Children from three years up like a toy that performs by itself on the living-room floor. A toy importer wants a roller-skating dancing toy robot: a small astronaut with cat ears that skates round in circles to music, its legs striding by turns, while its eyes, hands and feet change colour. One switch starts and stops it. There is no remote control.

It runs indoors on smooth, hard floors. Children will hold a foot while it runs, pick it up by an arm or a leg and drop it; none of this may break the drive. Parents change the cells. The cover must need a tool, its fastener must stay with it, and a cell put in backwards must do no harm.

| Target | Value |
|---|---|
| Yearly volume | 200,000 |
| Factory cost, without cells | at most 4.50 euros |
| Space in the gift box, feet at any point of their stride | 125 mm wide, 100 mm deep, 210 mm high |
| Mass with cells | at most 350 g |
| Supply | AA cells (IEC LR6, up to 14.5 x 50.5 mm), 4.5 V |
| Mean power | 2 W |
| Playing time on one set | 3 h |
| Drive force at one foot | 1 N |
| Speed on fresh cells | at least 40 mm/s |
| Clear floor that it needs | a circle of 600 mm |
| Tilt without falling, any direction | 8 degrees |
| Safety | EN 71-1, EN IEC 62115 |

The designer's answer:

**What 2 W leaves for skating**

At 4.5 V, 2 W is 0.44 A. Six lamps at 15 mA and a speaker at 0.1 A take 0.19 A, so driving gets 0.25 A. That is one small brushed motor of the 130 size at light load. A motor in each skate would need a second motor and gear train, which neither the current nor the 4.50 euros allows, and the legs would still not stride.

So one motor moves the legs fore and aft in opposite phase. Each rear wheel has a ratchet and turns forward only. The skate that is pushed back grips, and the other rolls on.

**Legs that slide instead of swing**

A leg on a hip pivot is simpler. But with 72 mm from hip to axle, a 7 mm swing tilts the skate by 5.6 degrees. Over a 41 mm wheelbase that lifts one wheel by 4 mm. The legs therefore slide, and all wheels stay down.

Each acetal leg carrier runs on a greased 3 mm steel rod, on two bearings at the ends of a 22 mm slider. A second rod, 19 mm lower, runs in an upright slot and takes side loads only.

A connecting rod three throws long would reach 21 + 7 = 28 mm from the crank, through the chest in front or into the cells behind. A crank pin in an upright slot of the carrier, a Scotch yoke, needs no such length. The crankshaft lies level with the upper rod, so its push stays within 7 mm of that rod's height and adds little tipping moment.

A force of 1 N at the floor acts 80 mm below that rod. Bearings 19 mm apart, centre to centre, answer with 4.2 N each. With greased friction of 0.12 the crank needs (1 + 2 x 4.2 x 0.12) x 7 = 14 N mm.

A greased pad of wool felt, 3 mm square, keeps the upper rod from running dry. It is pressed into a recess of the slider before the rod goes in, and the rod then holds it there and squeezes it from 2 to 1.8 mm. On every stroke both bearings cross rod that the felt has wiped. Its drag comes on top of the 14 N mm.

**Speed and gearing**

The 7 mm throw gives each leg 14 mm, so one turn carries the body 28 mm. A 20-tooth ratchet on a 16 mm wheel can waste one tooth, 2.5 mm, in each push. That leaves 23 mm a turn, and 40 mm/s then needs 104 rpm. The motor runs at about 7,500 rpm under load, so the reduction may be 72 at most. Three stages, 8:32, 10:40 and 10:38, give 60.8 and 123 rpm.

The motor's 0.6 N mm becomes about 26 N mm after losses. Lying between the crank discs, which are 34.2 mm apart, the motor with its shaft would need 35.5 mm. It stands upright in the neck instead and drives a crown gear. Its top is at 144 mm, well inside the head.

The gears are moulded acetal of module 0.5. The crown and middle gears turn loose on 2 mm steel shafts clamped in the case. Plain bearings throughout serve the cost.

**When a child holds a foot**

The output gear rides loose on a toothed hub, pressed by a 6 N spring. Six ridges with 45 degree flanks at about 4 mm radius slip at an estimated 40 to 45 N mm. The last gear's teeth then carry 45 / 9.5 = 4.7 N, or 4.7 / (3 x 0.5 x 0.3), about 10 MPa, at the root of a 3 mm wide tooth.

The yoke's leverage grows toward the ends of the stroke. A leg held at mid-stroke feels 6.4 N, and one held 0.5 mm short of the end about 17 N. The hollow 4 mm crank pin then sees about 6 MPa.

**Making it turn**

Unequal strokes would need two different cranks. Instead both front axles are skewed by 15 degrees. The skates share one body, so two gripping front wheels would fight each other. Only the left one, on the inside of the circle, has a tyre; the right one is bare polypropylene and skids.

The geometry gives 41 / tan 15 = 153 mm from the left skate to the centre of the turn. With slip I expect a radius of 190 to 210 mm for the body.

Each skate has its two wheels in line under its outer side. This widens the track to about 58 mm and leaves the middle free for ratchet and pawl. The steer wheel is the same piece as the rear wheels, which saves a mould.

**Shells and trim**

At 200,000 a year every plastic piece except the light-diffusing film is injection moulded. The body is two ABS shells with 1.8 mm walls, parted fore and aft and closed by seven screws. Nearly everything inside points along that direction, so the front shell needs no slides. The rods are pressed into it, so the drive can be run before the back goes on.

The arms are fixed; elbow joints would add cost and no play. They lean out by 30 degrees, which keeps the width to about 110 mm. Each is held in the body's seam by a flanged tenon at the shoulder and a plain one at the wrist. Lifting 350 g by a hand puts 3.4 N x 26 mm on the shoulder tenon, under 3 MPa.

Boots, visor, hands and lenses are tinted polycarbonate, because they pass light or take knocks. The film is die-cut PET. Contacts are stamped brass, pins are cropped steel wire, and the crankshaft is sawn hexagon bar.

**Cells, switch and wires**

Three AA cells stand side by side in the back, behind the drive. Shoulders 0.7 mm proud beside each plus contact hold off a reversed cell. A waisted M2.5 screw hangs captive in the door. The slide switch breaks the plus lead, and a polarity guard and a resettable fuse are to follow on the board. Neither these two nor the source of the music are in the model yet; they must be laid out before release.

One board behind the motor takes every plug. Supply and motor plugs differ in their number of pins. The six lamp plugs are alike and can be swapped, which does no damage.

The cord to each skate is gripped at the gearbox and woven through cleats on the carrier. It flexes only in the bow between them.

**Assembly and service**

Face and chest trim go into the front shell first, then the closed gearbox. Each finished leg comes in from behind and shifts inward onto its crank pin, and its rods are pressed in. The arm on that side follows. Then come the board, the plugs and the head trim. The rear shell's single plug goes in last, before the shell is screwed on. Parents open only the cell door.

**Check against the brief**

- Yearly volume: every process chosen suits 200,000; output to be tested in a pilot run.
- Cost: not costed; parts, moulding and assembly must be priced against the 4.50 euros before release. One motor, plain bearings and the shared wheel serve it.
- Size: met, about 110 x 85 x 190 mm with the skates at full stroke, in a space of 125 x 100 x 210 mm.
- Mass: estimated at 280 to 320 g, under 350 g; to be weighed.
- Supply: three AA cells, 4.5 V. The largest take 2 x 15 + 14.5 = 44.5 mm of the bay's 44.8 mm width, and leave 3.4 mm of its length for the spring. Under the door's ribs they have only 0.05 mm, which moulding tolerance can use up, so the ribs must be made lower.
- Power: 0.44 A x 4.5 V = 2 W, with no margin; to be tested. If it runs over, the lamps must get larger resistors.
- Playing time: needs 0.44 A x 3 h = 1.3 Ah from alkaline cells; to be tested.
- Force at a foot: missed at the floor. The drive can give 1 N on greased rods, with 14 N mm needed against 26. Dry rods take an estimated 24, and dirty ones 33, which is too much. Each slider therefore has a greased felt in the pocket between its bearings, as its ends have no room for one. Before release a run in dust must show 1 N within the drive's 26 N mm, the felt's drag included. Grip limits the real push to 0.8 to 0.9 N: a rear wheel carries 56% of half the 2.75 to 3.1 N weight, at a friction of 1.0 at best. More weight is no cure, as 2 x 1 / 0.56 = 3.6 N means 364 g, and weight moved back costs tilt. The importer must also answer before release whether 1 N at a foot held off the floor will do, with 0.8 to 0.9 N at best when it skates.
- Speed: 57 mm/s ideal, 47 with a tooth lost in each push; to be tested.
- Floor circle: about 530 mm over the arms; to be tested.
- Tilt: with the centre of mass estimated 92 mm up and 18 mm ahead of the rear axles, about 10.8 degrees at the worst stride; to be tested.
- Held foot: the clutch limits the torque, but the yoke's force still climbs in the last 0.5 mm of the stroke, where only play and give limit it. That force must be worked out from both, and the crank pin sized for it; then to be tested.
- Cell cover: met, a tool is needed and the screw is captive, as its 2.5 mm thread can't drop through the door's 2.1 mm hole.
- Reversed cell: held off by the shoulders on paper; the guard behind them must still be laid out, then both tested.
- Standards, drops and lifting by an arm or a leg: to be tested. So is the skate cords' flexing, some 22,000 cycles on each set of cells, over as many sets as the toy is to last.

design.py (build123d, millimetres) builds the pieces and their assembly, and ends with product, the parts list, where each made piece names the folder of its shop programs. Its other words: bodies: what moves as one, the first standing still; joins: how the copies of a body hold; joints: a tree, each at 0 in the pose drawn; holds_by: the pair that keeps a setting, or hand, or load; stops: copies that meet at the end of a range; loops: pins that close a linkage; couples: gears, screws, belts and cables; followers: pushed along until they touch; rolls: how it runs on the floor; springs: their two ends; cables: drawn only; order: each copy with the way it comes from, and how far; show: about six seconds of the product at work; along: threaded on before the wire is fixed; yearly: how many are made in a year; spec: the ratings, loads, sizes and flows of such a product; turn: leaves its place by turning; drives: what moves each axis. Part 1 of 3:

FILE: design.py
"""Roller-skating dancing toy robot: one motor slides two skates fore and aft, ratchet wheels turn that into travel."""
import math
from functools import cache

from build123d import *


# ---- Moulding and screws
WALL, THIN, RIB = 1.8, 1.6, 1.2  # body shells; limbs and case; ribs
DRAFT, PIN_DRAFT = 1.0, 0.6
FIT = 0.15  # gap round trim
GATE_WIDE, GATE_SUNK = 1.6, 0.6  # pocket in a gear's thrust face, for the stub of its gate
SCREW, PILOT, CLEAR, BOSS, WELL = 2.3, 1.9, 2.6, 5.0, 4.9  # tapping screws

# ---- Head: a full ellipsoid whose crown rises into the ears
HEAD_Z, HEAD_HALF, HEAD_HIGH, HEAD_FULL = 148.5, 45.3, 34, 2.25
HEAD_DEEP = 33
HEAD_FLAT = 42.6
EAR_LINE = [(0, 182.5), (6, 182.3), (11, 181.9), (13.5, 182.7), (15, 185.4), (17, 188.4), (20.7, 190), (24.5, 188.8), (29, 185.3), (34, 179.6), (39, 170.7),
            (42.6, 162.6), (44, 158.5)]
EAR_FADE = 4
VISOR = [(0, 160.2), (6, 160.5), (12, 161.4), (17, 162.5), (21, 162.9), (27, 160.8), (31.6, 155.2), (34, 146), (31.6, 136.6), (26.7, 130.8), (21.3, 129.1),
         (17.5, 129.4), (14.4, 129.7), (11, 128.9), (6, 127.3), (0, 126.6)]
VISOR_PROUD, VISOR_THICK = 0.3, 1.8
CROWN_HALF, CROWN_LOW, CROWN_R, CROWN_PROUD = 13.3, 173, 7, 0.6
MOUTH_WIDE, MOUTH_Z, MOUTH_DEEP = 9, 127.8, 0.5  # a nick in the visor's lower edge
PADS, PAD_WIDE = [(-15.5, 6.5), (0, 15)], 12  # y and length of the oval pads on the crown cap
POD_D, POD_HIGH, POD_X = 27, 5.2, HEAD_FLAT + FIT

# ---- Torso: z, half width, half depth, fullness, hollow between the thighs
TORSO = [(46, 37.8, 24, 3.2, 0.74), (54, 37.8, 24.3, 3.2, 0.7), (61, 37.7, 25, 3.1, 0.42), (67.5, 37.8, 26.6, 3, 0.15), (74, 38.8, 28.3, 3, 0.02),
         (81, 39.3, 29, 3, 0),
         (87.5, 37.8, 28.7, 2.9, 0), (93, 35.3, 27.8, 2.75, 0), (99, 33, 26.6, 2.6, 0), (110, 30.7, 23.8, 2.5, 0), (121, 28.7, 21, 2.3, 0), (129, 27, 18.5, 2.3, 0)]
HEM_Z, CROTCH_Z, CROTCH_HALF, THIGH = 50.7, 58, 4.5, 9
PANEL = [(23.2, 120.4, 0.8), (10.7, 105, 14), (10.6, 74, 5)]  # x, z, corner radius
FIELD, COLLAR = [(9.1, 102.7, 0.6), (9.1, 75.4, 4)], [(20.6, 119.3, 0.5), (11, 107.6, 0.5)]  # raised within the panel's border
PANEL_SUNK, PANEL_PROUD = 0.8, 0.8
INSET_Z, INSET_WIDE, INSET_HIGH = 109.7, 19.4, 12
BAR_Z, BAR_PITCH, BAR_WIDE, BAR_HIGH = 112.5, 3.3, 1.6, 3.6  # three low bars on the inset
AMBER_Z, AMBER_WIDE, AMBER_HIGH = 87.6, 6, 2.4

# ---- Arms, in their own frame: z up the arm from the wrist, x outward
WRIST_X, WRIST_Z, ARM_TILT = 46, 96.5, 30
RIM_D, RIM_HIGH, CUFF_TOP, CUFF_D, CUFF_TOP_D, SEAT_D = 20.8, 2.8, 9, 20.6, 19.4, 17.4
SLEEVE = [(6.2, 0, 8.6), (10, 0, 8.5), (13, -0.35, 8.25), (16.5, -1.25, 8), (19.5, -2.6, 7.85), (22.5, -4.6, 7.8), (25.5, -7.1, 7.7), (28.5, -10, 7.5),
          (31.5, -13.2, 7)]  # z, centre, radius
SHOULDER_X, SHOULDER_Z, SHOULDER_LEAN = 29.95, 115.7, 11
TENON_Z, TENON_HIGH, TENON_HALF, TENON_LONG, FLANGE_HALF, FLANGE = 0.5, 5.6, 3.8, 3.2, 5.3, 1.8  # as large as the cuff will pass
STEADY_LOW, STEADY_HIGH, STEADY_HALF, STEADY_END = 0.4, 2.6, 4.5, 15.6  # a second tenon, from the wrist's rim into the torso's seam
HAND_D, BEAD = 17, 1.2
FACETS = [(0, 1, 0), (31, 6, 0), (56, 10, 18), (79, 10, 0)]  # angle from the tip, count, twist

# ---- Boots: z, toe, heel, half width, fullness
LEG_X = 21.5
UPPER = [(15.5, -21, 23, 12.5, 3.2), (18.5, -25, 26.6, 15.6, 3.2), (21.5, -27, 28, 17.3, 3.2), (25.5, -28, 27.8, 18.1, 3.2),
         (29, -27, 26.4, 18.2, 3.3), (31.5, -24.8, 24.5, 18.1, 3.4), (34.5, -21.7, 21.8, 17.9, 3.5), (38, -19, 19.3, 17.5, 3.6),
         (42, -17.6, 17.6, 17, 3.7), (46, -17.2, 17, 16.4, 3.7), (52, -17.2, 17, 15.6, 3.7)]
TOE_CAP = [(16.5, -24.5, -10, 12, 3), (19, -28.3, -5, 15.9, 3), (22, -30.7, -2, 18.3, 3), (25.5, -31.4, -1, 19.1, 3), (28.5, -30, -2.5, 18.4, 3),
           (30.8, -26.6, -6, 16.2, 3), (32.6, -21.5, -10, 12, 3)]
SKATE = [(1.5, -33.6, 33.6, 14.6, 6), (4, -34.6, 34.9, 16, 6), (6.5, -35, 35.5, 16.9, 6), (9.5, -34.9, 35.5, 17, 6), (12, -33.4, 35, 16.9, 6),
         (15, -30.9, 33.4, 16.7, 5.4), (18.5, -27.6, 29.8, 16.1, 4.4), (22, -23.5, 24.5, 14.8, 3.2)]
NOSE_Y, NOSE_TAPER = -20, 0.0009  # ahead of this the skate narrows, by so much of its width a square millimetre
SOLE_Z, DECK_Z = 3.6, 50.1
STRAP_LOW, STRAP_HIGH, STRAP_PROUD = 41.5, 45.3, 1
TONGUE_HALF, TONGUE_LOW, NOSE_HALF, NOSE_LOW = 11.4, 33.5, 7.8, 12.6
STUD_Y, STUD_Z, STUD_D = (-18, -5, 8, 21), 9.5, 3.6
LEDGE_Y, LEDGE_Z, LEDGE_PROUD, BEZEL, BEZEL_PROUD = (-20, 24), (12.6, 14.4), 0.6, 2.2, 0.5  # a ledge over the studs; a frame round the toe window
TOE_WINDOW = [(0, 9.3, 0), (10, 9.1, 1.8), (12, 5, 0.9), (0, 4.8, 0)]  # x, z, corner radius
FLOOR_Z, WIRE_Y = SOLE_Z + THIN, -4  # where the lamp's cord enters the boot
BOOT_SCREWS, BOOT_PEG, SPIGOT = [(0, 41.5), (-15, 25), (2, 14)], (0, 30), 4.4  # y, z; the first has a spigot through the carrier

# ---- Behind the face and the chest
POCKET_Y, MASK_Y, FILM = -17.6, -24, 0.3
EYE_X, EYE_Z, EYE_WIDE, EYE_HIGH, MASK_WIDE, MASK_HIGH, MASK_R = 13.5, 147, 10, 14, 52, 25, 4.5
VISOR_POSTS = [(s * 21.4, EYE_Z + t * 7.9) for s in (1, -1) for t in (1, -1)]
PANEL_PEGS, INSET_PEGS = [(0, 97), (0, 79), (15.8, 116.5), (-15.8, 116.5)], [(5, INSET_Z), (-5, INSET_Z)]
PEG, POST, PAD_DEEP = 2, 2.8, 3.3
LUG, CROWN_SCREW_Z, POD_SCREW_X, LAP = 1.6, 168, 32, 1
LUG_SCREWS = [(0, CROWN_SCREW_Z), (POD_SCREW_X, HEAD_Z), (-POD_SCREW_X, HEAD_Z)]
SHELL_SCREWS = LUG_SCREWS + [(s * x, z) for x, z in ((27.2, 101), (31, 68.5)) for s in (1, -1)]
ARM_SCREW, ARM_FLOOR, BULKHEAD = (2.2, 15.2), 2.6, 6.4

# ---- The back: bay for three IEC LR6 (AA) cells, speaker and switch
CELL_D, CELL_LONG, CELL_PITCH = 14.3, 50.3, 15
BAY_HALF, BAY_LOW, BAY_FLOOR, BAY_RIM = 22.4, 66.4, 10.5, 26
STRIP, CELL_SPRING, CONTACT_HIGH = 0.4, 3.6, 12.5
BRIDGE_WIDE, END_WIDE = BAY_HALF + CELL_PITCH / 2 - 0.65, BAY_HALF - CELL_PITCH / 2 - 0.65  # contacts, between a side wall and a fin of the bay
BRIDGE_X, END_X = BAY_HALF - BRIDGE_WIDE / 2, BAY_HALF - END_WIDE / 2
BAY_TOP = BAY_LOW + 2 * STRIP + CELL_SPRING + CELL_LONG
CELL_Y, PACK_HALF, PACK_LOW, DOOR_TOP = BAY_FLOOR + CELL_D / 2, BAY_HALF + 2.2, BAY_LOW - 1.9, BAY_TOP + THIN
GUARD_X, GUARD_WIDE, GUARD_HIGH, GUARD_PROUD = 3.6, 1.6, 5, 0.7  # shoulders beside each plus contact: a cell's nub passes them, its base doesn't
DOOR_SCREW_Z, DOOR_BOSS, TAB_WIDE, TAB_LONG = 61.8, 7, 5, 2.1
DOOR_THREAD, DOOR_SCREW_LONG, WAIST, WAIST_LONG, NUT_D, NUT_LONG = 2.5, 6, 1.8, 2.2, 3.5, 4  # captive M2.5 screw, and its brass insert
SPEAKER_D, SPEAKER_Y, GRILLE_D, GRILLE_PITCH = 28, 28.2, 2.2, 3.5
SWITCH_X, SWITCH_Y, SWITCH_LONG, SWITCH_WIDE, SWITCH_HIGH, SWITCH_TRAVEL, SWITCH_PITCH, SWITCH_PIN = -21.7, 24.7, 12.7, 6.9, 8, 4, 4.7, 3.2
LEVER_LONG, LEVER_WIDE, KNOB_LONG, KNOB_WIDE, DISH_LONG, DISH_WIDE = 4, 3, 6.2, 5.2, 14, 8

# ---- Drive: 130 motor, 8:32, 10:40, 10:38, slip clutch, two cranks in Scotch yokes
MODULE, SHIFT, BACKLASH = 0.5, 0.35, 0.08
PINION, CROWN, SMALL, MIDDLE, OUTPUT = 8, 32, 10, 40, 38
GEAR_Y, CRANK_Z = -5, 80
MIDDLE_Z = CRANK_Z + MODULE * (SMALL + OUTPUT) / 2
CROWN_Z = MIDDLE_Z + MODULE * (SMALL + MIDDLE) / 2
MOTOR_Z, MOTOR_D, MOTOR_FLATS, MOTOR_LONG, MOTOR_BOSS, MOTOR_TAB_X = CROWN_Z + 14.5, 20.1, 15.1, 25, 6.1, 6.6
MOTOR_TOP = MOTOR_Z + MOTOR_LONG
SHAFT, PRESSED, SHAFT_LONG, PIN_CHAMFER, HEX, HEX_PRESSED, CRANKSHAFT_LONG = 2, 1.92, 26, 0.3, 2.5, 2.41, 36
CROWN_X, MIDDLE_X, CLUTCH_X, OUTPUT_WIDE = -2.8, -8.5, -4, 3
CASE_HALF, CASE_DEEP, CASE_SHALLOW, CASE_FOOT = 11, 11.2, 9.7, 61
HUB_D, HUB_X, DISC_X, DISC_THICK, THROW, CRANK_PIN = 6, CASE_HALF - 0.2, 17.1, 2.4, 7, 4
WASHER = 0.5
CLUTCH_SPRING = HUB_X - WASHER - CLUTCH_X - OUTPUT_WIDE
EAR_X, EAR_Z, EAR, FOOT_Z, CLIP_X, CLIP_Z = 16, 100, 2, 63.8, 21, 130
MOUNTS = [(EAR_X, EAR_Z), (-EAR_X, EAR_Z), (0, FOOT_Z)]
CASE_SCREWS = [(s * x, z) for x, z in ((7, FOOT_Z), (15.5, 126)) for s in (1, -1)]
CASE_DOWELS = [(15.5, 135), (-15.5, 135)]

# ---- Leg slides, greased. The upper rod lies level with the crankshaft and carries the leg; the lower one only keeps it upright.
# 1 N at a skate takes 14 N mm at the crank, and 24 N mm once the rods have run dry.
ROD_D, ROD_LONG, ROD_PRESSED, FUNNEL = 3, 45, 2.96, 1.1
ROD_X, ROD_Z, STAY_X, STAY_Z = 5.9, CRANK_Z, -5, 61  # from the middle of the leg, outward
GUIDE, CHEEK, SLIDER_WIDE, SLIDER_HIGH, EYE_LONG = 22, 3, 5.8, 6.6, 4
SOCKET_Y = GUIDE / 2 + THROW + 0.6
PLATE, NECK_HALF, YOKE_FRONT, YOKE_BACK, YOKE_TOP = 3, 6, GEAR_Y - 5.5, GEAR_Y + 6.5, 94.5
FELT_WIDE, FELT_THICK = 3, 1.8  # a greased pad between the slider and its rod
FELT_SEAT, FELT_Y = ROD_X - ROD_D / 2 - FELT_THICK, (GEAR_Y + CRANK_PIN / 2 + 0.1 + YOKE_BACK) / 2  # in the middle of the slider's rear foot
CLEATS, CLEAT_HIGH = [(93, 1), (88, -1), (74, 1), (66, -1)], 3  # z, and the side that is open; the lamp's cord is woven through them

# ---- Running gear: two wheels in line under the outer side of each skate
WHEEL_D, FRONT_Y, REAR_Y, AXLE_LONG, YAW, WHEEL_X, HUB_END = 16, -19, 22, 27.6, 15, 7.5, 11.2
AXLE_Z, TYRE_SEAT, TYRE_WIDE, TYRE_FLANGE, HUB_INNER = WHEEL_D / 2, 12.4, 3, 0.8, 2.7
BASE_HALF, BASE_TOE, BASE_HEEL, RAIL_X = 12.9, -29.7, 31.8, 11.7
RATCHET_D, RATCHET_TEETH, RATCHET_DEEP, RATCHET_WIDE, PAWL_TOUCH = 11, 20, 0.8, 3, 135
PAWL_Y, PAWL_Z, PAWL_POST = REAR_Y + 0.5, 19, 2.5
TAIL_LONG, TAIL_WIDE, PAWL_LIFT, PAWL_STOP = 6, 3.6, 15, 3
LENS_BACK, LAMP_Y, LAMP_Z, LAMP_DIP = -31, -6, 19, 25  # the lamp sits in the middle of the boot and aims at the toe lens

# ---- Control board and its JST PH sockets (x, z)
BOARD_Y, BOARD_Z, BOARD_WIDE, BOARD_HIGH, BOARD_THICK, BOARD_CORNER = 7, 147.5, 48, 31, 1.6, 2
BOARD_SCREWS = [(20, 143.5), (-20, 143.5)]
LAMP_SOCKETS = {"left eye": (16, 159), "right eye": (-16, 159), "left hand": (10, 135.5), "right hand": (-10, 135.5), "left skate": (18, 135.5), "right skate": (-18, 135.5)}
SOCKETS = {"back": (0, 135.5), "motor": (-7, 159), **LAMP_SOCKETS}
PINS = {"back": 4, "motor": 3, **dict.fromkeys(LAMP_SOCKETS, 2)}  # only the lamps' plugs fit each other's sockets
PH_PITCH, PLUG_TOP = 2, 8
FINE_WIRE, POWER_WIRE = 0.7, 1  # 30 and 26 AWG
CORD, PINCH = 1.6, 1.4  # the skates' sheathed twin cord, and what its grips squeeze it to


# ================================================================ drafted features
PLANES = {"x": Plane.YZ, "y": Plane.XZ, "z": Plane.XY}  # sketches read (y, z), (x, z) and (x, y)


def on(axis, level):
    return PLANES[axis].offset(-level if axis == "y" else level)


def stand(solid, axis, start, end):
    """A solid that rises along z, set on the plane at start so that it points to end."""
    return on(axis, start) * (solid if (end > start) != (axis == "y") else solid.mirror(Plane.XY))


def prism(face, axis, start, end):
    """An outline extruded along an axis."""
    return stand(Solid.extrude(face, (0, 0, abs(end - start))), axis, start, end)


def rounded(at, wide, high, radius=0):
    with BuildSketch() as outline:
        with Locations(at):
            RectangleRounded(wide, high, radius) if radius else Rectangle(wide, high)
    return outline.face()


def block(axis, at, wide, high, start, end, radius=0, draft=DRAFT):
    """A rounded rectangle extruded along an axis; it narrows by draft from start to end, or widens if that is negative."""
    if not draft:
        return prism(rounded(at, wide, high, radius), axis, start, end)
    long = abs(end - start)
    less = long * math.tan(math.radians(draft))
    ends = [rounded(at, wide, high, radius), Pos(0, 0, long) * rounded(at, wide - 2 * less, high - 2 * less, radius and radius - less)]
    return stand(Solid.make_loft([face.outer_wire() for face in ends], ruled=True), axis, start, end)


def between(axis, u, v, start, end, radius=0, draft=DRAFT):
    return block(axis, (sum(u) / 2, sum(v) / 2), abs(u[1] - u[0]), abs(v[1] - v[0]), start, end, radius, draft)


def pin(axis, at, d, start, end, draft=PIN_DRAFT):
    long = abs(end - start)
    solid = Solid.make_cone(d / 2, d / 2 - long * math.tan(math.radians(draft)), long) if draft else Solid.make_cylinder(d / 2, long)
    return stand(Pos(*at) * solid, axis, start, end)


def turned(points):
    """A profile of (radius, z) points, revolved about z."""
    return Solid.revolve(Face(Wire.make_polygon([(r, 0, z) for r, z in points])), 360, Axis.Z)


def bore(axis, at, d, start, end, lead=0.3, draft=0.0):
    """A hole with a lead-in at its mouth."""
    long = abs(end - start)
    floor = d / 2 - (long - lead) * math.tan(math.radians(draft))
    return stand(Pos(*at) * turned([(0, -0.1), (d / 2 + lead + 0.1, -0.1), (d / 2, lead), (floor, long), (0, long)]), axis, start, end)


def pilot(axis, at, start, end):
    """The cored hole for a tapping screw."""
    return bore(axis, at, PILOT, start, end, draft=PIN_DRAFT)


def lug(wide, root, hole):
    """A drafted blade that hangs down along z from root; the shells' bosses clamp it round its hole."""
    thick = LUG + 2 * (root - hole) * math.tan(math.radians(PIN_DRAFT))
    with BuildPart() as blade:
        add(block("z", (0, 0), wide, thick, root, hole - 3.4, 0, PIN_DRAFT))
        chamfer(blade.edges().group_by(Axis.Z)[0].filter_by(Axis.Y), 1.5)
        add(pin("y", (0, hole), CLEAR, 2, -2, 0), mode=Mode.SUBTRACT)
    return blade.part


def both_sides(corners, grow=0.0):
    """An outline that is symmetric about x = 0, from the (x, z, radius) corners of its right half."""
    corners = corners + [(-x, z, r) for x, z, r in corners[::-1] if x]
    with BuildSketch() as outline:
        with BuildLine():
            FilletPolyline([c[:2] for c in corners], radius=[c[2] for c in corners], close=True)
        make_face()
        if grow:
            offset(amount=grow, kind=Kind.INTERSECTION)
    return outline.face()


def with_back(solid):
    return solid + solid.mirror(Plane.XZ)


def staked(at, d, start, seat, formed):
    """A peg along y from start through a wall that ends at seat: with its head, or still straight and of the same volume."""
    head_d, head_high, taper = d + 1.6, 1, math.tan(math.radians(PIN_DRAFT))
    if formed:
        return [pin("y", at, d, start, seat), pin("y", at, head_d, seat, seat + head_high, 0)]
    stub = d - taper * (2 * (seat - start) + head_high * (head_d / d) ** 2)
    return [pin("y", at, d, start, seat + head_high * (head_d / stub) ** 2)]


# ================================================================ sculpted forms
def row_at(rows, at):
    """The row of a table at any height, on smooth curves through its rows."""
    k = max(i for i in range(len(rows) - 1) if rows[i][0] <= at or i == 0)
    before, a, b, after = rows[max(k - 1, 0)], rows[k], rows[k + 1], rows[min(k + 2, len(rows) - 1)]
    step = b[0] - a[0]
    t = (at - a[0]) / step
    return [(1 + 2 * t) * (1 - t) ** 2 * q + t * t * (3 - 2 * t) * r + step * t * (1 - t) * ((1 - t) * (r - p) / (b[0] - before[0]) - t * (s - q) / (after[0] - a[0]))
            for p, q, r, s in zip(before, a, b, after)]


def rows_of(rows, count):
    return [row_at(rows, rows[0][0] + (rows[-1][0] - rows[0][0]) * k / (count - 1)) for k in range(count)]


def arch(half, high, full, count):
    """Half a section, from seam to seam, as (across, height) points. It leans in by the draft and runs one point past the seam."""
    lean, points = math.tan(math.radians(1.5 * DRAFT)), []
    for k in range(count + 1):
        c, s = math.cos(math.pi * k / count), math.sin(math.pi * k / count)
        r = (abs(c) ** full + abs(s) ** full) ** (-1 / full)
        points.append((c * r * (half - lean * high * s * r), high * s * r))
    past = points[1][1]
    return [(half + lean * past, -past), *points, (-half - lean * past, -past)]


def skin(grid, inset, along, up):
    """Half a body, lofted through the sections of grid and moved in by inset; it is cut off at the seam plane, whose normal is up."""
    along, up, wires = Vector(along), Vector(up), []
    for i, row in enumerate(grid):
        low, high = grid[max(i - 1, 0)], grid[min(i + 1, len(grid) - 1)]
        normals = [(high[j] - low[j]).cross(row[min(j + 1, len(row) - 1)] - row[max(j - 1, 0)]).normalized() for j in range(len(row))]
        out = math.copysign(1, normals[len(row) // 2].dot(up))
        points = [p - n * (out * inset) for p, n in zip(row, normals)]
        if i in (0, len(grid) - 1):  # the ends stay flat
            level = sum(p.dot(along) for p in points) / len(points)
            points = [p + along * (level - p.dot(along)) for p in points]
        wires.append(Wire([Edge.make_spline(points, parameters=list(range(len(points)))), Edge.make_line(points[-1], points[0])]))
    return Solid.make_loft(wires).split(Plane((0, 0, 0), z_dir=up))


def head_size(x):
    return (1 - (abs(x) / HEAD_HALF) ** HEAD_FULL) ** (1 / HEAD_FULL)


@cache
def head(inset=0.0, ears=True):
    """The front half of the head."""
    line = Edge.make_spline([(x, 0, z) for x, z in EAR_LINE], tangents=[(1, 0, 0), (0.3, 0, -1)])
    tops = [line @ (k / 28) for k in range(29)]
    grid = []
    for x, top in [(-p.X, p.Z) for p in tops[:0:-1]] + [(p.X, p.Z) for p in tops]:
        high, deep = HEAD_HIGH * head_size(x), HEAD_DEEP * head_size(x)
        ear = (top - HEAD_Z - high) * ears
        grid.append([Vector(x, -h, HEAD_Z + z + ear * (z > 0) * (1 - (h / deep) ** 2) ** EAR_FADE) for z, h in arch(high, deep, HEAD_FULL, 20)])
    return skin(grid, inset, (1, 0, 0), (0, -1, 0))


@cache
def torso(inset=0.0):
    """The front half of the torso and trousers."""
    grid = [[Vector(x, -h * (1 - hollow * math.exp(-(x / THIGH) ** 2)), z) for x, h in arch(half, deep, full, 36)]
            for z, half, deep, full, hollow in rows_of(TORSO, 24)]
    return skin(grid, inset, (0, 0, 1), (0, -1, 0))


def chest_y(x, z):
    _, half, deep, full, _ = row_at(TORSO, z)
    return -deep * (1 - (abs(x) / half) ** full) ** (1 / full)


def boot_form(rows, count, inset, taper=0.0):
    grid = [[Vector(x * (1 - taper * min((toe + heel) / 2 + y - NOSE_Y, 0) ** 2), (toe + heel) / 2 + y, z) for y, x in arch((heel - toe) / 2, half, full, 32)]
            for z, toe, heel, half, full in rows_of(rows, count)]
    return skin(grid, inset, (0, 0, 1), (1, 0, 0))


@cache
def upper(inset=0.0):
    """The +x half of a boot's shin and shoe."""
    return boot_form(UPPER, 22, inset)


@cache
def toe_cap(inset=0.0):
    return boot_form(TOE_CAP, 11, inset)


@cache
def skate(inset=0.0):
    """The +x half of the skate under it."""
    return boot_form(SKATE, 13, inset, NOSE_TAPER)


@cache
def body(inset=0.0):
    """The front half of the head and torso together, with the flats for the pods, the hems and the crotch."""
    with BuildPart() as form:
        add([head(inset), torso(inset)])
        add(between("y", (inset - HEAD_FLAT, HEAD_FLAT - inset), (HEM_Z + inset, 200), 0.5, -40), mode=Mode.INTERSECT)
        add(between("y", (-CROTCH_HALF - inset, CROTCH_HALF + inset), (40, CROTCH_Z + inset), 0.5, -30, 1 + inset, -2 * DRAFT), mode=Mode.SUBTRACT)
    return form.solid()


def seam(inset):
    return body(inset).faces().filter_by(Plane.XZ).sort_by(SortBy.AREA)[-1]


def visor_prism(grow, start, end, draft=0.0):
    """The visor's outline along y; it is grown by grow at start and opens by draft toward end."""
    points = [Vector(x, 0, z) for x, z in VISOR] + [Vector(-x, 0, z) for x, z in VISOR[-2:0:-1]]
    outs = [(points[(k + 1) % len(points)] - points[k - 1]).cross(Vector(0, 1, 0)).normalized() for k in range(len(points))]
    ends = ((start, grow), (end, grow + abs(end - start) * math.tan(math.radians(draft))))
    return Solid.make_loft([Wire([Edge.make_spline([p + n * g + Vector(0, y, 0) for p, n in zip(points, outs)], periodic=True)]) for y, g in ends], ruled=True)


def crown_notch(grow):
    return between("y", (-CROWN_HALF - grow, CROWN_HALF + grow), (CROWN_LOW - grow, 200), 0, -30, CROWN_R + grow, PIN_DRAFT)


def shoulder(side):
    """The face that an arm lies against: x square to it, toward the robot's left on both sides, z up along it."""
    return Location((side * SHOULDER_X, 0, SHOULDER_Z), (0, -side * SHOULDER_LEAN, 0))


def wrist(side):
    return Location((side * WRIST_X, 0, WRIST_Z), (0, -side * ARM_TILT, 0))


def seam_notches():
    """Openings in the front half of the seam: crown cap, pod lugs, both tenons of each arm, and legs."""
    notches = [crown_notch(FIT)]
    for s in (1, -1):
        notches += [block("y", (s * (HEAD_FLAT - 1), HEAD_Z), 5, 8.6, 0, -1.1, 0, 0),
                    shoulder(s) * block("y", (-s * 2, TENON_Z), 6, TENON_HIGH + 2 * FIT, 0, -TENON_HALF - FIT, 0, PIN_DRAFT),
                    wrist(s) * between("y", (-s * RIM_D / 2, -s * (STEADY_END + 1.4)), (STEADY_LOW - FIT, STEADY_HIGH + FIT), 0, -STEADY_HALF - 0.05, 0, PIN_DRAFT),
                    block("y", (s * LEG_X, HEM_Z + 1), 18, 5, 0, -NECK_HALF - THROW - 0.7)]  # the boot leaves under 5 of it open
    return notches


def shoulder_pads():
    """Flats inside the front half, behind which the arms' flanges catch."""
    return [shoulder(s) * between("y", (-s * (TENON_LONG - FIT - 0.05), s), (TENON_Z - TENON_HIGH / 2, TENON_Z + TENON_HIGH / 2), 0, -14, 0, -PIN_DRAFT) for s in (1, -1)]


def boss_face(at):
    """How far from the seam a pair of screw bosses ends: those in the head clamp a lug between them."""
    return LUG / 2 if at in LUG_SCREWS else 0


def rod_places():
    return [(s * (LEG_X + x), z) for s in (1, -1) for x, z in ((ROD_X, ROD_Z), (STAY_X, STAY_Z))]


def rod_bosses(front):
    """Bosses and sockets for the guide rods; their faces stop the carriers just past the stroke.
    The rods' knurled ends are pressed into the front shell, so they stand upright; funnels in the rear shell find the other ends."""
    way, boss, hole, lead, deep = (-1, ROD_D + 3.4, ROD_PRESSED, 0.3, 0) if front else (1, ROD_D + 4.4, ROD_D + 0.1, FUNNEL, 0.2)
    return ([pin("y", at, boss, way * SOCKET_Y, way * 30, -PIN_DRAFT) for at in rod_places()],
            [bore("y", at, hole, way * SOCKET_Y, way * (ROD_LONG / 2 + deep), lead) for at in rod_places()])


def pad_y(at):
    return round(chest_y(*at) + PAD_DEEP, 1)


def panel_prism(grow):
    return prism(both_sides(PANEL, grow), "y", -8, -35)


AMBER_SEAT = chest_y(0, AMBER_Z) + PANEL_SUNK + FIT
AMBER_FLOOR = AMBER_SEAT + RIB + 0.1


def amber_prism(grow, start, end):
    return block("y", (0, AMBER_Z), AMBER_WIDE + 2 * grow, AMBER_HIGH + 2 * grow, start, end, AMBER_HIGH / 2 + grow - 0.05, 0)


# ================================================================ head and torso
def make_front_shell():
    bosses, sockets = rod_bosses(True)
    mount_y = GEAR_Y - EAR
    with BuildPart() as room:
        add(body(WALL))
        extrude(seam(0.92), LAP + 0.2, dir=(0, -1, 0))  # rebate for the rear shell's lip
        add(visor_prism(THIN, POCKET_Y + THIN, -40, PIN_DRAFT), mode=Mode.SUBTRACT)
        add([pin("y", at, BOSS, -boss_face(at), -35, -PIN_DRAFT) for at in SHELL_SCREWS], mode=Mode.SUBTRACT)
        add([pin("y", at, BOSS, mount_y, -35, -PIN_DRAFT) for at in MOUNTS] + bosses + shoulder_pads(), mode=Mode.SUBTRACT)
        add(between("y", (-1, 1), (CROTCH_Z + 1, FOOT_Z), mount_y - 0.2, -25, 0, -PIN_DRAFT), mode=Mode.SUBTRACT)  # ties the lowest boss to the crotch
        add(amber_prism(2.6, AMBER_FLOOR + 1.4, -35), mode=Mode.SUBTRACT)  # backs the amber lens
        add([pin("y", at, 4.8, pad_y(at), -35) for at in PANEL_PEGS + INSET_PEGS], mode=Mode.SUBTRACT)  # flats for the staked heads
    with BuildPart() as shell:
        add(body())
        add(room.part, mode=Mode.SUBTRACT)
        add(seam_notches(), mode=Mode.SUBTRACT)
        add(visor_prism(0.05, POCKET_Y, -40, PIN_DRAFT), mode=Mode.SUBTRACT)
        add(panel_prism(FIT) - torso(PANEL_SUNK), mode=Mode.SUBTRACT)
        holes = [pin("y", at, PEG + 0.2, -12, -35, 0) for at in PANEL_PEGS + INSET_PEGS] + [amber_prism(1.2, AMBER_FLOOR, -35)]
        holes += [pin("y", at, POST + 0.2, POCKET_Y - 1, POCKET_Y + 3, 0) for at in VISOR_POSTS]
        holes += [pin("y", (s * EYE_X, EYE_Z), 5.3, POCKET_Y - 1, POCKET_Y + 3, 0) for s in (1, -1)]
        holes += [pilot("y", at, -boss_face(at), -13) for at in SHELL_SCREWS] + [pilot("y", at, mount_y, mount_y - (7.5 if at[1] == FOOT_Z else 12)) for at in MOUNTS]
        add(holes + sockets, mode=Mode.SUBTRACT)
    return shell.part


def bay_prism(grow, start, end):
    return between("y", (-BAY_HALF - grow, BAY_HALF + grow), (BAY_LOW - grow, BAY_TOP + grow), start, end, grow and grow + 0.3, -PIN_DRAFT)


def tab_notches():
    return [between("y", (s * CELL_PITCH / 2 - TAB_WIDE / 2 - 0.3, s * CELL_PITCH / 2 + TAB_WIDE / 2 + 0.3), (BAY_TOP - 1, DOOR_TOP + 0.5), BAY_RIM - 1.8, 35,
                    0, 0) for s in (1, -1)]


def screw_wells(grow=0.0):
    return [pin("y", at, WELL + 2 * grow, boss_face(at) + THIN - grow, 40, -PIN_DRAFT) for at in SHELL_SCREWS]


def grille():
    steps = [(a + b / 2, b * math.sqrt(3) / 2) for a in range(-3, 4) for b in range(-3, 4) if abs(a + b) <= 3]
    return [pin("y", (u * GRILLE_PITCH, HEAD_Z + v * GRILLE_PITCH), GRILLE_D, SPEAKER_Y, 40, 0) for u, v in steps]


def backpack():
    """The bay's walls where they stand out of the back, the hood over the door's tabs and the boss for its screw."""
    return [between("y", (-PACK_HALF, PACK_HALF), (PACK_LOW, DOOR_TOP + 1), BAY_FLOOR - 1, BAY_RIM, 2.2, PIN_DRAFT),
            between("y", (-PACK_HALF + 0.4, PACK_HALF - 0.4), (DOOR_TOP + 0.2, DOOR_TOP + 5.2), BAY_FLOOR - 2, BAY_RIM + THIN, 1.5, PIN_DRAFT),
            pin("y", (0, DOOR_SCREW_Z), DOOR_BOSS + 0.3, 11.5, BAY_RIM)]


def door_seat(level):
    """Clears the curve of the back from under the door."""
    return between("y", (-PACK_HALF - 0.2, PACK_HALF + 0.2), (BAY_LOW + 1, BAY_TOP - 1), level, 35, 0, -DRAFT)


def hood_room():
    return between("y", (-BAY_HALF, BAY_HALF), (DOOR_TOP + 0.15, DOOR_TOP + 3.2), 5, BAY_RIM + 0.05, 0, PIN_DRAFT)


def make_rear_shell():
    bosses, sockets = rod_bosses(False)
    switch = (SWITCH_X, HEAD_Z)
    with BuildPart() as room:
        add(body(WALL).mirror(Plane.XZ))
        add([bay_prism(1.5, BAY_FLOOR - 1.5, 35), pin("y", (0, DOOR_SCREW_Z), BOSS, 10.5, 30)], mode=Mode.SUBTRACT)
        add([pin("y", at, WELL + 2 * RIB, boss_face(at), 40, -PIN_DRAFT) for at in SHELL_SCREWS] + bosses, mode=Mode.SUBTRACT)
        add([between("y", (s * (LEG_X + STAY_X) - 3, s * (LEG_X + STAY_X) + 3), (STAY_Z + 1, BAY_LOW - 1), SOCKET_Y + 0.3, 30, 0, -PIN_DRAFT) for s in (1, -1)],
            mode=Mode.SUBTRACT)  # tie the lower rods' bosses to the bay
        add([pad.mirror(Plane.XZ) for pad in shoulder_pads()], mode=Mode.SUBTRACT)
        add([block("y", (END_X + s * (POWER_WIRE + 1.4) / 2, CRANK_Z), 1.4, 5, BAY_FLOOR - 1, BAY_FLOOR - 3.8, 0, PIN_DRAFT) for s in (1, -1)],
            mode=Mode.SUBTRACT)  # hold the minus lead clear of the crank
        add(pin("y", (0, HEAD_Z), SPEAKER_D + 2.7, SPEAKER_Y - 1.8, 40, -DRAFT), mode=Mode.SUBTRACT)
        add(block("y", switch, SWITCH_WIDE + 3.2, SWITCH_LONG + 3.6, SWITCH_Y - 5, 40, 1, -PIN_DRAFT), mode=Mode.SUBTRACT)
        add(pin("y", (0, HEAD_Z), SPEAKER_D - 4, SPEAKER_Y - 2, 40, 0) & body(WALL).mirror(Plane.XZ))
    with BuildPart() as lip:
        extrude(seam(1), LAP, dir=(0, -1, 0))
        extrude(seam(WALL - 0.02), LAP, dir=(0, -1, 0), mode=Mode.SUBTRACT)
        add([Pos(0, -1, 0) * notch for notch in seam_notches()], mode=Mode.SUBTRACT)
    with BuildPart() as pocket:
        add(bay_prism(0, BAY_FLOOR, 35))
        for s, end, inward in ((1, BAY_LOW, 1), (-1, BAY_TOP, -1)):
            add([block("y", (s * CELL_PITCH / 2, (BAY_LOW + BAY_TOP) / 2), RIB + 0.1, BAY_TOP - BAY_LOW - 2, BAY_FLOOR, BAY_FLOOR + 3.5),  # parts the cells, keeps the contacts
                 block("y", (s * CELL_PITCH / 2, end), RIB + 0.1, 3, BAY_FLOOR, BAY_FLOOR + CONTACT_HIGH, 0, PIN_DRAFT)], mode=Mode.SUBTRACT)
            add([block("y", (t * BAY_HALF, end + inward * 1.7), 3, 1.4, BAY_FLOOR, BAY_FLOOR + 3) for t in (1, -1)], mode=Mode.SUBTRACT)
            add(block("y", (s * CELL_PITCH, end + inward * 0.5), 3.6, 1, BAY_FLOOR + 1, BAY_FLOOR - 2, 0, 0))  # for a contact's solder tag
        add([block("y", (k * CELL_PITCH, BAY_LOW + 2.7 if k else BAY_TOP - 2.7), 6, RIB, BAY_FLOOR, BAY_FLOOR + 3) for k in (1, 0, -1)],
            mode=Mode.SUBTRACT)  # stop a cell before its spring is solid
        add([block("y", (k * CELL_PITCH + t * GUARD_X, BAY_TOP if k else BAY_LOW), GUARD_WIDE, 2 * (STRIP + GUARD_PROUD), BAY_FLOOR, BAY_FLOOR + GUARD_HIGH)
             for k in (1, 0, -1) for t in (1, -1)], mode=Mode.SUBTRACT)  # hold a reversed cell off the plus contact
    with BuildPart() as shell:
        add([body().mirror(Plane.XZ), *backpack()])
        add([room.part, hood_room()], mode=Mode.SUBTRACT)
        add(lip.part)
        add([with_back(notch) for notch in seam_notches()], mode=Mode.SUBTRACT)
        add([pocket.part, *tab_notches(), door_seat(BAY_RIM)], mode=Mode.SUBTRACT)
        add([bore("y", (0, DOOR_SCREW_Z), NUT_D, BAY_RIM, BAY_RIM - NUT_LONG, 0.2), pin("y", (0, DOOR_SCREW_Z), DOOR_THREAD + 0.3, BAY_RIM, 13)], mode=Mode.SUBTRACT)
        add(screw_wells() + [pin("y", at, CLEAR, 0, 4, 0) for at in SHELL_SCREWS] + sockets, mode=Mode.SUBTRACT)
        add(grille() + [bore("y", (0, HEAD_Z), SPEAKER_D + 0.3, SPEAKER_Y - 1.8, SPEAKER_Y)], mode=Mode.SUBTRACT)
        add([block("y", switch, SWITCH_WIDE + 0.2, SWITCH_LONG + 0.2, SWITCH_Y, 18, 0, -PIN_DRAFT), block("y", switch, SWITCH_WIDE, SWITCH_LONG - 1, 23, SWITCH_Y + 1.3, 0, 0),
             block("y", switch, KNOB_WIDE + 0.4, KNOB_LONG + SWITCH_TRAVEL + 0.4, 25, 30, 1, 0),
             block("y", switch, DISH_WIDE, DISH_LONG, SWITCH_Y + 1.3 + THIN, 35, 2, -5)], mode=Mode.SUBTRACT)
    return shell.part


def make_visor(formed=True):
    with BuildPart() as visor:
        add(head(-VISOR_PROUD) & visor_prism(0, -15, -40))
        with BuildPart(mode=Mode.SUBTRACT):
            add(head(VISOR_THICK - VISOR_PROUD))
            add([pin("y", at, 4.2, MASK_Y - FILM, -35, -DRAFT) for at in VISOR_POSTS], mode=Mode.SUBTRACT)
        with BuildPart(mode=Mode.SUBTRACT):
            add(between("y", (-MOUTH_WIDE / 2, MOUTH_WIDE / 2), (MOUTH_Z - 3, MOUTH_Z), -20, -35, 0.6, 0))
            add(head(MOUTH_DEEP - VISOR_PROUD), mode=Mode.SUBTRACT)
        for at in VISOR_POSTS:
            add(staked(at, POST, MASK_Y - FILM, POCKET_Y + THIN, formed))
    return visor.part


def eye_prism(side, grow, start, end):
    return block("y", (side * EYE_X, EYE_Z), EYE_WIDE + 2 * grow, EYE_HIGH + 2 * grow, start, end, EYE_WIDE / 2 + grow - 0.2, 8)


def make_eye_mask():
    with BuildPart() as mask:
        add(block("y", (0, EYE_Z), MASK_WIDE, MASK_HIGH, MASK_Y, MASK_Y + 1.4, MASK_R))
        add([eye_prism(s, 1.3, MASK_Y, POCKET_Y) for s in (1, -1)])
        add([eye_prism(s, 0, MASK_Y - 0.1, POCKET_Y - 1.4) for s in (1, -1)], mode=Mode.SUBTRACT)
        add([pin("y", (s * EYE_X, EYE_Z), 5.1, MASK_Y, 0, 0) for s in (1, -1)], mode=Mode.SUBTRACT)  # takes a 5 mm LED
        add([pin("y", at, POST + 0.2, MASK_Y - 1, 0, 0) for at in VISOR_POSTS], mode=Mode.SUBTRACT)
    return mask.part


def make_diffuser():
    with BuildPart() as film:
        with BuildSketch():
            RectangleRounded(MASK_WIDE, MASK_HIGH, MASK_R)
            with Locations([(x, z - EYE_Z) for x, z in VISOR_POSTS]):
                Circle(POST / 2 + 0.1, mode=Mode.SUBTRACT)
        extrude(amount=FILM)
    return film.part


def make_crown_cap():
    with BuildPart() as cap:
        add(head(-CROWN_PROUD, False) & crown_notch(0))
        add(head(WALL - CROWN_PROUD, False), mode=Mode.SUBTRACT)
        mirror(about=Plane.XZ)
        for y, long in PADS:
            with BuildPart():
                with BuildSketch(Plane.XY.offset(CROWN_LOW)):
                    with Locations((0, y)):
                        Ellipse(PAD_WIDE / 2, long / 2)
                extrude(amount=HEAD_HIGH)
                add(with_back(head(-CROWN_PROUD - 0.4, False)), mode=Mode.INTERSECT)
                add(with_back(head(0, False)), mode=Mode.SUBTRACT)
        add(lug(9, HEAD_Z + HEAD_HIGH - 0.5, CROWN_SCREW_Z))
        gusset = [Pos(0, 0, z) * rounded((0, 0), thick, long) for z, thick, long in ((CROWN_LOW - 0.6, RIB, LUG + 0.6), (HEAD_Z + HEAD_HIGH - 1.2, RIB + 0.2, 16))]
        loft(gusset, ruled=True)  # braces the lug
    return cap.part


def make_side_pod():
    """z points out of the head."""
    with BuildPart() as pod:
        with BuildSketch(Plane.XZ):
            with BuildLine():
                for less in (0, THIN):
                    r, high = POD_D / 2 - less, POD_HIGH - less
                    Spline((r, 0), (0.85 * r, 0.5 * high), (0.55 * r, 0.83 * high), (2, high), tangents=[(-0.25, 1), (-1, 0)])
                Line((POD_D / 2, 0), (POD_D / 2 - THIN, 0))
                Polyline((2, POD_HIGH), (0, POD_HIGH), (0, POD_HIGH - THIN), (2, POD_HIGH - THIN))
            make_face()
        revolve(axis=Axis.Z)
        add(lug(8, POD_HIGH - 1, POD_SCREW_X - POD_X))
    return pod.part


def inset_prism(grow):
    return block("y", (0, INSET_Z), INSET_WIDE + 2 * grow, INSET_HIGH + 2 * grow, -15, -35, 3.6 + grow, 0)


def make_chest_panel(formed=True):
    with BuildPart() as panel:
        add(torso(-PANEL_PROUD) & panel_prism(0))
        for field in (FIELD, COLLAR):
            add(torso(-PANEL_PROUD - 0.4) & prism(both_sides(field), "y", -8, -35))
        add(torso(PANEL_SUNK - 0.03), mode=Mode.SUBTRACT)
        add([inset_prism(FIT), amber_prism(0, -20, -35)], mode=Mode.SUBTRACT)
        add(amber_prism(1.3, chest_y(0, AMBER_Z) - 0.6, -35), mode=Mode.SUBTRACT)  # the dish round the amber lens
        for at in PANEL_PEGS:
            add(staked(at, PEG, chest_y(*at), pad_y(at), formed))
    return panel.part


def make_chest_inset(formed=True):
    with BuildPart() as inset:
        add(torso(-PANEL_PROUD - 0.5) & inset_prism(0))
        add([torso(-PANEL_PROUD - 0.8) & block("y", (k * BAR_PITCH, BAR_Z), BAR_WIDE, BAR_HIGH, -15, -35, 0.7, 0) for k in (1, 0, -1)])
        add(torso(PANEL_SUNK - 0.03), mode=Mode.SUBTRACT)
        for at in INSET_PEGS:
            add(staked(at, PEG, chest_y(*at), pad_y(at), formed))
    return inset.part


def make_amber_lens():
    with BuildPart() as lens:
        add(amber_prism(0.02, AMBER_SEAT, AMBER_SEAT - 2.1))
        fillet(lens.edges().group_by(Axis.Y)[0], 0.4)
        add(amber_prism(1, AMBER_SEAT, AMBER_SEAT + RIB))
    return lens.part


def make_battery_door():
    with BuildPart() as door:
        with BuildSketch(on("y", BAY_RIM)):
            add(rounded((0, (PACK_LOW + DOOR_TOP) / 2), 2 * PACK_HALF - 0.3, DOOR_TOP - PACK_LOW, 2))
            with Locations((0, DOOR_SCREW_Z + 1.5)):
                SlotCenterToCenter(3, DOOR_BOSS, rotation=90)
        extrude(amount=-THIN)
        fillet(door.edges().group_by(Axis.Y)[-1], 0.6)
        add(bore("y", (0, DOOR_SCREW_Z), WAIST + 0.3, BAY_RIM + THIN, 20), mode=Mode.SUBTRACT)  # the screw is wound through once, and then hangs by its waist
        for s in (1, -1):
            x = (s * CELL_PITCH / 2 - TAB_WIDE / 2, s * CELL_PITCH / 2 + TAB_WIDE / 2)
            add([between("y", x, (DOOR_TOP - 3, DOOR_TOP), BAY_RIM, BAY_RIM - 1, 0, 0),
                 between("y", x, (DOOR_TOP - 3, DOOR_TOP + TAB_LONG), BAY_RIM - 0.1, BAY_RIM - 1.5, 0, 0)])
            add([block("y", (s * CELL_PITCH / 2, z), TAB_WIDE - 0.2, 1, BAY_RIM, BAY_FLOOR + CONTACT_HIGH + 0.2, 0, 0) for z in (BAY_LOW + 0.6, BAY_TOP - 0.6)])  # keep the contacts down
        add([block("y", (0, z), 2 * BAY_HALF - 0.2, 1, BAY_RIM, CELL_Y + CELL_D / 2 + 0.25, 0, 0) for z in (BAY_LOW + 14, BAY_TOP - 14)])  # ribs over the cells
    return door.part


def make_switch_cap():
    with BuildPart() as cap:
        with BuildSketch():
            RectangleRounded(KNOB_LONG + 1.2, SWITCH_WIDE - 0.3, 0.5)
        extrude(amount=1)
        add(block("z", (0, 0), KNOB_LONG, KNOB_WIDE, 1, 5.8, 1))
        fillet(cap.edges().group_by(Axis.Z)[-1], 0.6)
        add(block("z", (0, 0), LEVER_LONG - 0.04, LEVER_WIDE - 0.04, 0, 4.3, 0, 0), mode=Mode.SUBTRACT)
    return cap.part


# ================================================================ arms
def at_shoulder(solid):
    """From the frame of the left shoulder into that of the left arm."""
    return wrist(1).inverse() * shoulder(1) * solid


@cache
def sleeve(inset=0.0):
    grid = []
    for z, centre, radius in rows_of(SLEEVE, 10):
        bend = math.hypot(1, row_at(SLEEVE, z + 1)[1] - centre)
        grid.append([Vector(centre + x, -h, z) for x, h in arch(radius - inset * bend, radius - inset, 2, 12)])
    return skin(grid, 0, (0, 0, 1), (0, -1, 0)) & at_shoulder(between("y", (inset, 40), (-40, 20), 0.2, -15))


def arm_passages():
    """What the core forms besides the sleeve's room: the wrist with the hand's groove, the lamp's seat and the way for its wires."""
    lip, groove, room = HAND_D / 2 + 0.3, HAND_D / 2 + 0.9, SEAT_D / 2 - 1.5
    return [turned([(0, -1), (lip, -1), (lip, 0.85), (groove, 0.92), (groove, 1.88), (room, 2.1), (room, BULKHEAD - RIB - 0.3), (1.55, BULKHEAD - RIB),
                    (1.55, BULKHEAD + 1), (0, BULKHEAD + 1)]),
            at_shoulder(block("y", (-2, TENON_Z), 9, TENON_HIGH - 2 * FLANGE, 0.2, FLANGE - TENON_HALF, 0, PIN_DRAFT))]


@cache
def arm_half(front):
    """A half of the left arm. The front one has the screw's boss, the rear one its well."""
    with BuildPart() as half:
        add(turned([(0, -0.9), (RIM_D / 2 - 0.5, 0.1), (RIM_D / 2, 0.5), (RIM_D / 2, RIM_HIGH - 0.12), (SEAT_D / 2, RIM_HIGH + 0.05),
                    (SEAT_D / 2, CUFF_TOP - 0.3), (SEAT_D / 2 - 0.3, CUFF_TOP), (0, CUFF_TOP)]))
        split(bisect_by=Plane.XZ, keep=Keep.TOP)
        add(sleeve())
        for across, half_deep in (((-TENON_LONG - 1, 0.8), TENON_HALF), ((-TENON_LONG - FLANGE, -TENON_LONG), FLANGE_HALF)):  # tenon and flange
            add(at_shoulder(between("y", across, (TENON_Z - TENON_HIGH / 2, TENON_Z + TENON_HIGH / 2), 0, -half_deep, 0, PIN_DRAFT)))
        add(between("y", (-STEADY_END, -SEAT_D / 2), (STEADY_LOW, STEADY_HIGH), 0, -STEADY_HALF, 0, PIN_DRAFT))  # takes a push on the hand, so that the shoulder isn't twisted
        with BuildPart(mode=Mode.SUBTRACT):
            add(sleeve(1.5))
            add(pin("y", ARM_SCREW, BOSS if front else WELL + 2 * RIB - 0.3, 0, -10, -PIN_DRAFT), mode=Mode.SUBTRACT)
            add(turned([(0, 0), (9, 0), (9, BULKHEAD + 0.4), (2, BULKHEAD), (0, BULKHEAD)]), mode=Mode.SUBTRACT)  # the bulkhead's draft
        add(arm_passages(), mode=Mode.SUBTRACT)
        if front:
            add(pilot("y", ARM_SCREW, 0, -6), mode=Mode.SUBTRACT)
        else:
            add([pin("y", ARM_SCREW, WELL - 0.2, -ARM_FLOOR, -10, -PIN_DRAFT), pin("y", ARM_SCREW, CLEAR, 1, -3, 0)], mode=Mode.SUBTRACT)
    return half.part if front else half.part.mirror(Plane.XZ)


def make_left_arm_front():
    return arm_half(True)


def make_left_arm_rear():
    return arm_half(False)


def make_right_arm_front():
    return mirror(arm_half(True), Plane.YZ)


def make_right_arm_rear():
    return mirror(arm_half(False), Plane.YZ)


def make_cuff():
    """It grips the arm with its upper band; below that the bore opens, so that it passes the sleeve's bend. Rim and torso keep it there."""
    grip = SEAT_D / 2 - 0.04
    with BuildPart() as cuff:
        add(turned([(CUFF_D / 2 - 1, RIM_HIGH), (CUFF_D / 2, RIM_HIGH), (CUFF_TOP_D / 2 + 0.1, CUFF_TOP - BEAD - 0.2), (CUFF_TOP_D / 2 + 0.3, CUFF_TOP - BEAD),
                    (CUFF_TOP_D / 2 + 0.25, CUFF_TOP), (grip, CUFF_TOP), (grip, CUFF_TOP - 2.4)]))
        fillet(cuff.edges().group_by(Axis.Z)[-1].sort_by(SortBy.RADIUS)[-1], 0.4)
    return cuff.part


def make_hand():
    radius, centre = HAND_D / 2, -0.8
    with BuildPart() as hand:
        add(pin("z", (0, 0), HAND_D + 0.4, 1, -12, 0.6))
        for tilt, count, twist in FACETS:
            for k in range(count):
                way = Vector(0, 0, -1).rotate(Axis.Y, tilt).rotate(Axis.Z, twist + 360 * k / count)
                split(bisect_by=Plane(Vector(0, 0, centre) + way * (radius - 0.1), z_dir=way), keep=Keep.BOTTOM)
        add(pin("z", (0, 0), HAND_D + 1.6, 0.95, 1.85, 0))  # flange
        with Locations((0, 0, centre + 0.8)):
            Sphere(radius - 1.3, mode=Mode.SUBTRACT)
        add(pin("z", (0, 0), HAND_D - 2.5, 2, -0.5), mode=Mode.SUBTRACT)
    return hand.part


# ================================================================ legs and skates
@cache
def boot(inset=0.0):
    """The +x half of a boot with its skate, between sole and deck."""
    return (upper(inset) + toe_cap(inset) + skate(inset)) & between("x", (-50, 50), (SOLE_Z + inset, DECK_Z - inset), -0.2, 25, 0, 0.6)


def toe_window(grow, end):
    return prism(both_sides(TOE_WINDOW, grow), "y", -40, end)

def boot_openings(outer):
    """Open to the seam: for the skate base, the toe lens, the carrier and, in the outer half, a notch that clamps the lamp's cord on the carrier."""
    wires = [block("x", (WIRE_Y, DECK_Z - 1), CORD + 0.2, 4, -1, PLATE / 2 + PINCH, 0, 0)] if outer else []
    return [block("z", (0, (BASE_TOE + BASE_HEEL) / 2), 2 * BASE_HALF + 0.3, BASE_HEEL - BASE_TOE + 0.3, SOLE_Z - 1, FLOOR_Z + 0.3, 4.15, 0),
            toe_window(0, LENS_BACK + 0.15),
            between("z", (-1, PLATE / 2 + 0.1), (-NECK_HALF - FIT, NECK_HALF + FIT), DECK_Z - 3, DECK_Z + 1, 0, 0), *wires]


def boot_wells(grow=0.0):
    return [pin("x", at, WELL + 2 * grow, (PLATE / 2 if k == 0 else 0) + THIN - grow, 22, -PIN_DRAFT) for k, at in enumerate(BOOT_SCREWS)]


@cache
def boot_skin():
    _, toe, heel, half, full = row_at(SKATE, STUD_Z)
    with BuildPart() as form:
        add(boot())
        add(upper(-STRAP_PROUD) & between("x", (-30, 30), (STRAP_LOW, STRAP_HIGH), -0.2, 25, 0, 0.6))
        add(upper(-0.45) & between("y", (-TONGUE_HALF, TONGUE_HALF), (TONGUE_LOW, DECK_Z - 0.4), -8, -35, 1.5, 0))
        add(skate(-0.35) & between("y", (-NOSE_HALF, NOSE_HALF), (NOSE_LOW, 24), -26, -40, 3, 0))
        add(skate(-BEZEL_PROUD) & toe_window(BEZEL, -26) & between("x", (-50, 50), (SOLE_Z + 0.4, 20), -0.2, 25, 0, 0.6))
        add(skate(-LEDGE_PROUD) & between("x", LEDGE_Y, LEDGE_Z, 10, 25, 0.8))
        for y in STUD_Y:
            side = half * (1 - abs((2 * y - toe - heel) / (heel - toe)) ** full) ** (1 / full)
            add(stand(Pos(y, STUD_Z) * turned([(0, 0), (STUD_D / 2 + 0.6, 0), (STUD_D / 2, 1), (1.1, 1.9), (0.5, 2.3), (0, 2.3)]), "x", side - 1, side))
    return form.part


SKATE_LAMP = Location((0, LAMP_Y, LAMP_Z), (90 + LAMP_DIP, 0, 0))


@cache
def boot_half(outer):
    """Drawn on the +x side. The outer half has the bosses and posts, the inner half the screw wells and sockets."""
    faces = [PLATE / 2, 0, 0]  # the first pair of bosses clamps the carrier
    with BuildPart() as room:
        add(boot(THIN))
        add([pin("x", at, (SPIGOT + 1.2 if x else BOSS) if outer else WELL + 2 * RIB, x, 22, -PIN_DRAFT) for at, x in zip(BOOT_SCREWS, faces)], mode=Mode.SUBTRACT)
        add([pin("x", BOOT_PEG, 4.6, PLATE / 2, 22, -PIN_DRAFT), pin("x", (PAWL_Y, PAWL_Z), 4.6, RATCHET_WIDE / 2, 22, -PIN_DRAFT)], mode=Mode.SUBTRACT)
        add([block("x", (y, AXLE_Z + 1.9), 9, 1.5, RAIL_X, 20, 0, -PIN_DRAFT) for y in (FRONT_Y, REAR_Y)], mode=Mode.SUBTRACT)  # pads that rest on the axles
        add(between("x", (LENS_BACK + 0.15, LENS_BACK + 1.4), (FLOOR_Z - 0.5, 9), 9.5, 20, 0, -PIN_DRAFT), mode=Mode.SUBTRACT)  # backs the toe lens
        add(SKATE_LAMP * block("x", (0, 1 + RIB / 2), 6, RIB, 0, 20, 0, -PIN_DRAFT), mode=Mode.SUBTRACT)  # carries the lamp
    with BuildPart() as half:
        add(boot_skin())
        add([room.part, *boot_openings(outer), SKATE_LAMP * pin("z", (0, 0), 3.1, 0, 3, 0)], mode=Mode.SUBTRACT)  # takes a 3 mm LED
        if outer:
            stop = Vector(PAWL_Y, PAWL_Z) + Vector(0.5 - TAIL_LONG, (TAIL_WIDE + PAWL_STOP) / 2 + 0.03).rotate(Axis.Z, -PAWL_LIFT)
            add(pin("x", (stop.X, stop.Y), PAWL_STOP, -RATCHET_WIDE / 2, 22, -PIN_DRAFT) & (boot(THIN / 2) + pin("x", (stop.X, stop.Y), 5, -2, 1, 0)))  # keeps the pawl from falling over
            add(pin("x", BOOT_SCREWS[0], SPIGOT, PLATE / 2, 0.05 - PLATE / 2))
            add([pilot("x", at, -x, 11) for at, x in zip(BOOT_SCREWS, faces)], mode=Mode.SUBTRACT)
            for at in (BOOT_PEG, (PAWL_Y, PAWL_Z)):
                add(stand(Pos(*at) * turned([(0, 0), (PAWL_POST / 2, 0), (PAWL_POST / 2 - 0.06, 5.7), (PAWL_POST / 2 - 0.36, 6), (0, 6)]), "x", 2, -4))
        else:
            add(boot_wells() + [pin("x", at, CLEAR, -1, 5, 0) for at in BOOT_SCREWS], mode=Mode.SUBTRACT)
            add([bore("x", at, PAWL_POST + 0.05, PLATE / 2, 11, draft=PIN_DRAFT) for at in (BOOT_PEG, (PAWL_Y, PAWL_Z))], mode=Mode.SUBTRACT)
    return half.part


def make_left_boot_outer():
    return boot_half(True)


def make_left_boot_inner():
    return mirror(boot_half(False), Plane.YZ)


def make_right_boot_outer():
    return mirror(boot_half(True), Plane.YZ)


def make_right_boot_inner():
    return boot_half(False)


def make_toe_lens():
    with BuildPart() as lens:
        add(skate(0.4) & toe_window(-FIT, LENS_BACK))
        add(skate(THIN + 0.1) & between("y", (-8, 8), (8.4, 10.8), LENS_BACK, -36, 0.5, 0))  # tab behind the nose
        mirror(about=Plane.YZ)
    return lens.part


FRONT_AXLE = Location((0, FRONT_Y, AXLE_Z), (0, 0, YAW)) * Rot(0, 90, 0)
REAR_AXLE = Location((0, REAR_Y, AXLE_Z)) * Rot(0, 90, 0)


def skate_base(side):
    """Both front axles are skewed the same way, so the two bases are no mirror images. A rib beside each wheel's window keeps its hub against the outer rail."""
    top, window = FLOOR_Z + 0.15, HUB_INNER + 0.2
    axles = [Location((0, FRONT_Y, 0), (0, 0, YAW)), Location((0, REAR_Y, 0))]
    with BuildPart() as base:
        add(between("z", (-BASE_HALF, BASE_HALF), (BASE_TOE, BASE_HEEL), top, SOLE_Z + 0.1, 4))
        add([between("z", (s * RAIL_X, s * (AXLE_LONG / 2 + 0.2)), (FRONT_Y - 6.5, REAR_Y + 5), top, AXLE_Z + 1.1, 0.5) for s in (1, -1)])
        for axle in axles:
            add(axle * block("z", (side * (WHEEL_X - window - 0.7), 0), 1.4, 6, top, AXLE_Z + 1.1))
            add(axle * block("z", (side * WHEEL_X, 0), 2 * window, WHEEL_D - 0.2, 0, top, 1.8, 0), mode=Mode.SUBTRACT)
            add([axle * block("x", (0, AXLE_Z + 2), SHAFT + play, SHAFT + 4 + play, -reach, reach, (SHAFT + play) / 2 - 0.01, 0) for play, reach in ((0.2, 20), (0.8, WHEEL_X))],
                mode=Mode.SUBTRACT)  # the cradles; the rib stays clear of the knurl
        add(block("z", (0, REAR_Y), RATCHET_WIDE + 1, RATCHET_D + 0.2, 0, top, 0.6, 0), mode=Mode.SUBTRACT)
    return base.part


def make_left_skate_base():
    return skate_base(1)


def make_right_skate_base():
    return skate_base(-1)


def make_front_wheel():
    """The right skate's: hard, with a pointed rim, so that it gives way sideways to the tyre that steers. z runs outward along the axle."""
    r, hub = WHEEL_D / 2, HUB_END - WHEEL_X
    with BuildPart() as wheel:
        add(turned([(0, -HUB_INNER), (2.1, -HUB_INNER), (2.2, -0.7), (5.3, -0.7), (5.4, -1.8), (r - 1.5, -1.8), (r, -0.3), (r, 0.3), (r - 1.5, 1.8), (5.4, 1.8), (5.3, 0.7),
                    (2.2, 0.7), (2.1, hub), (0, hub)]))
        add(bore("z", (0, 0), PRESSED, -HUB_INNER, hub), mode=Mode.SUBTRACT)
    return wheel.part
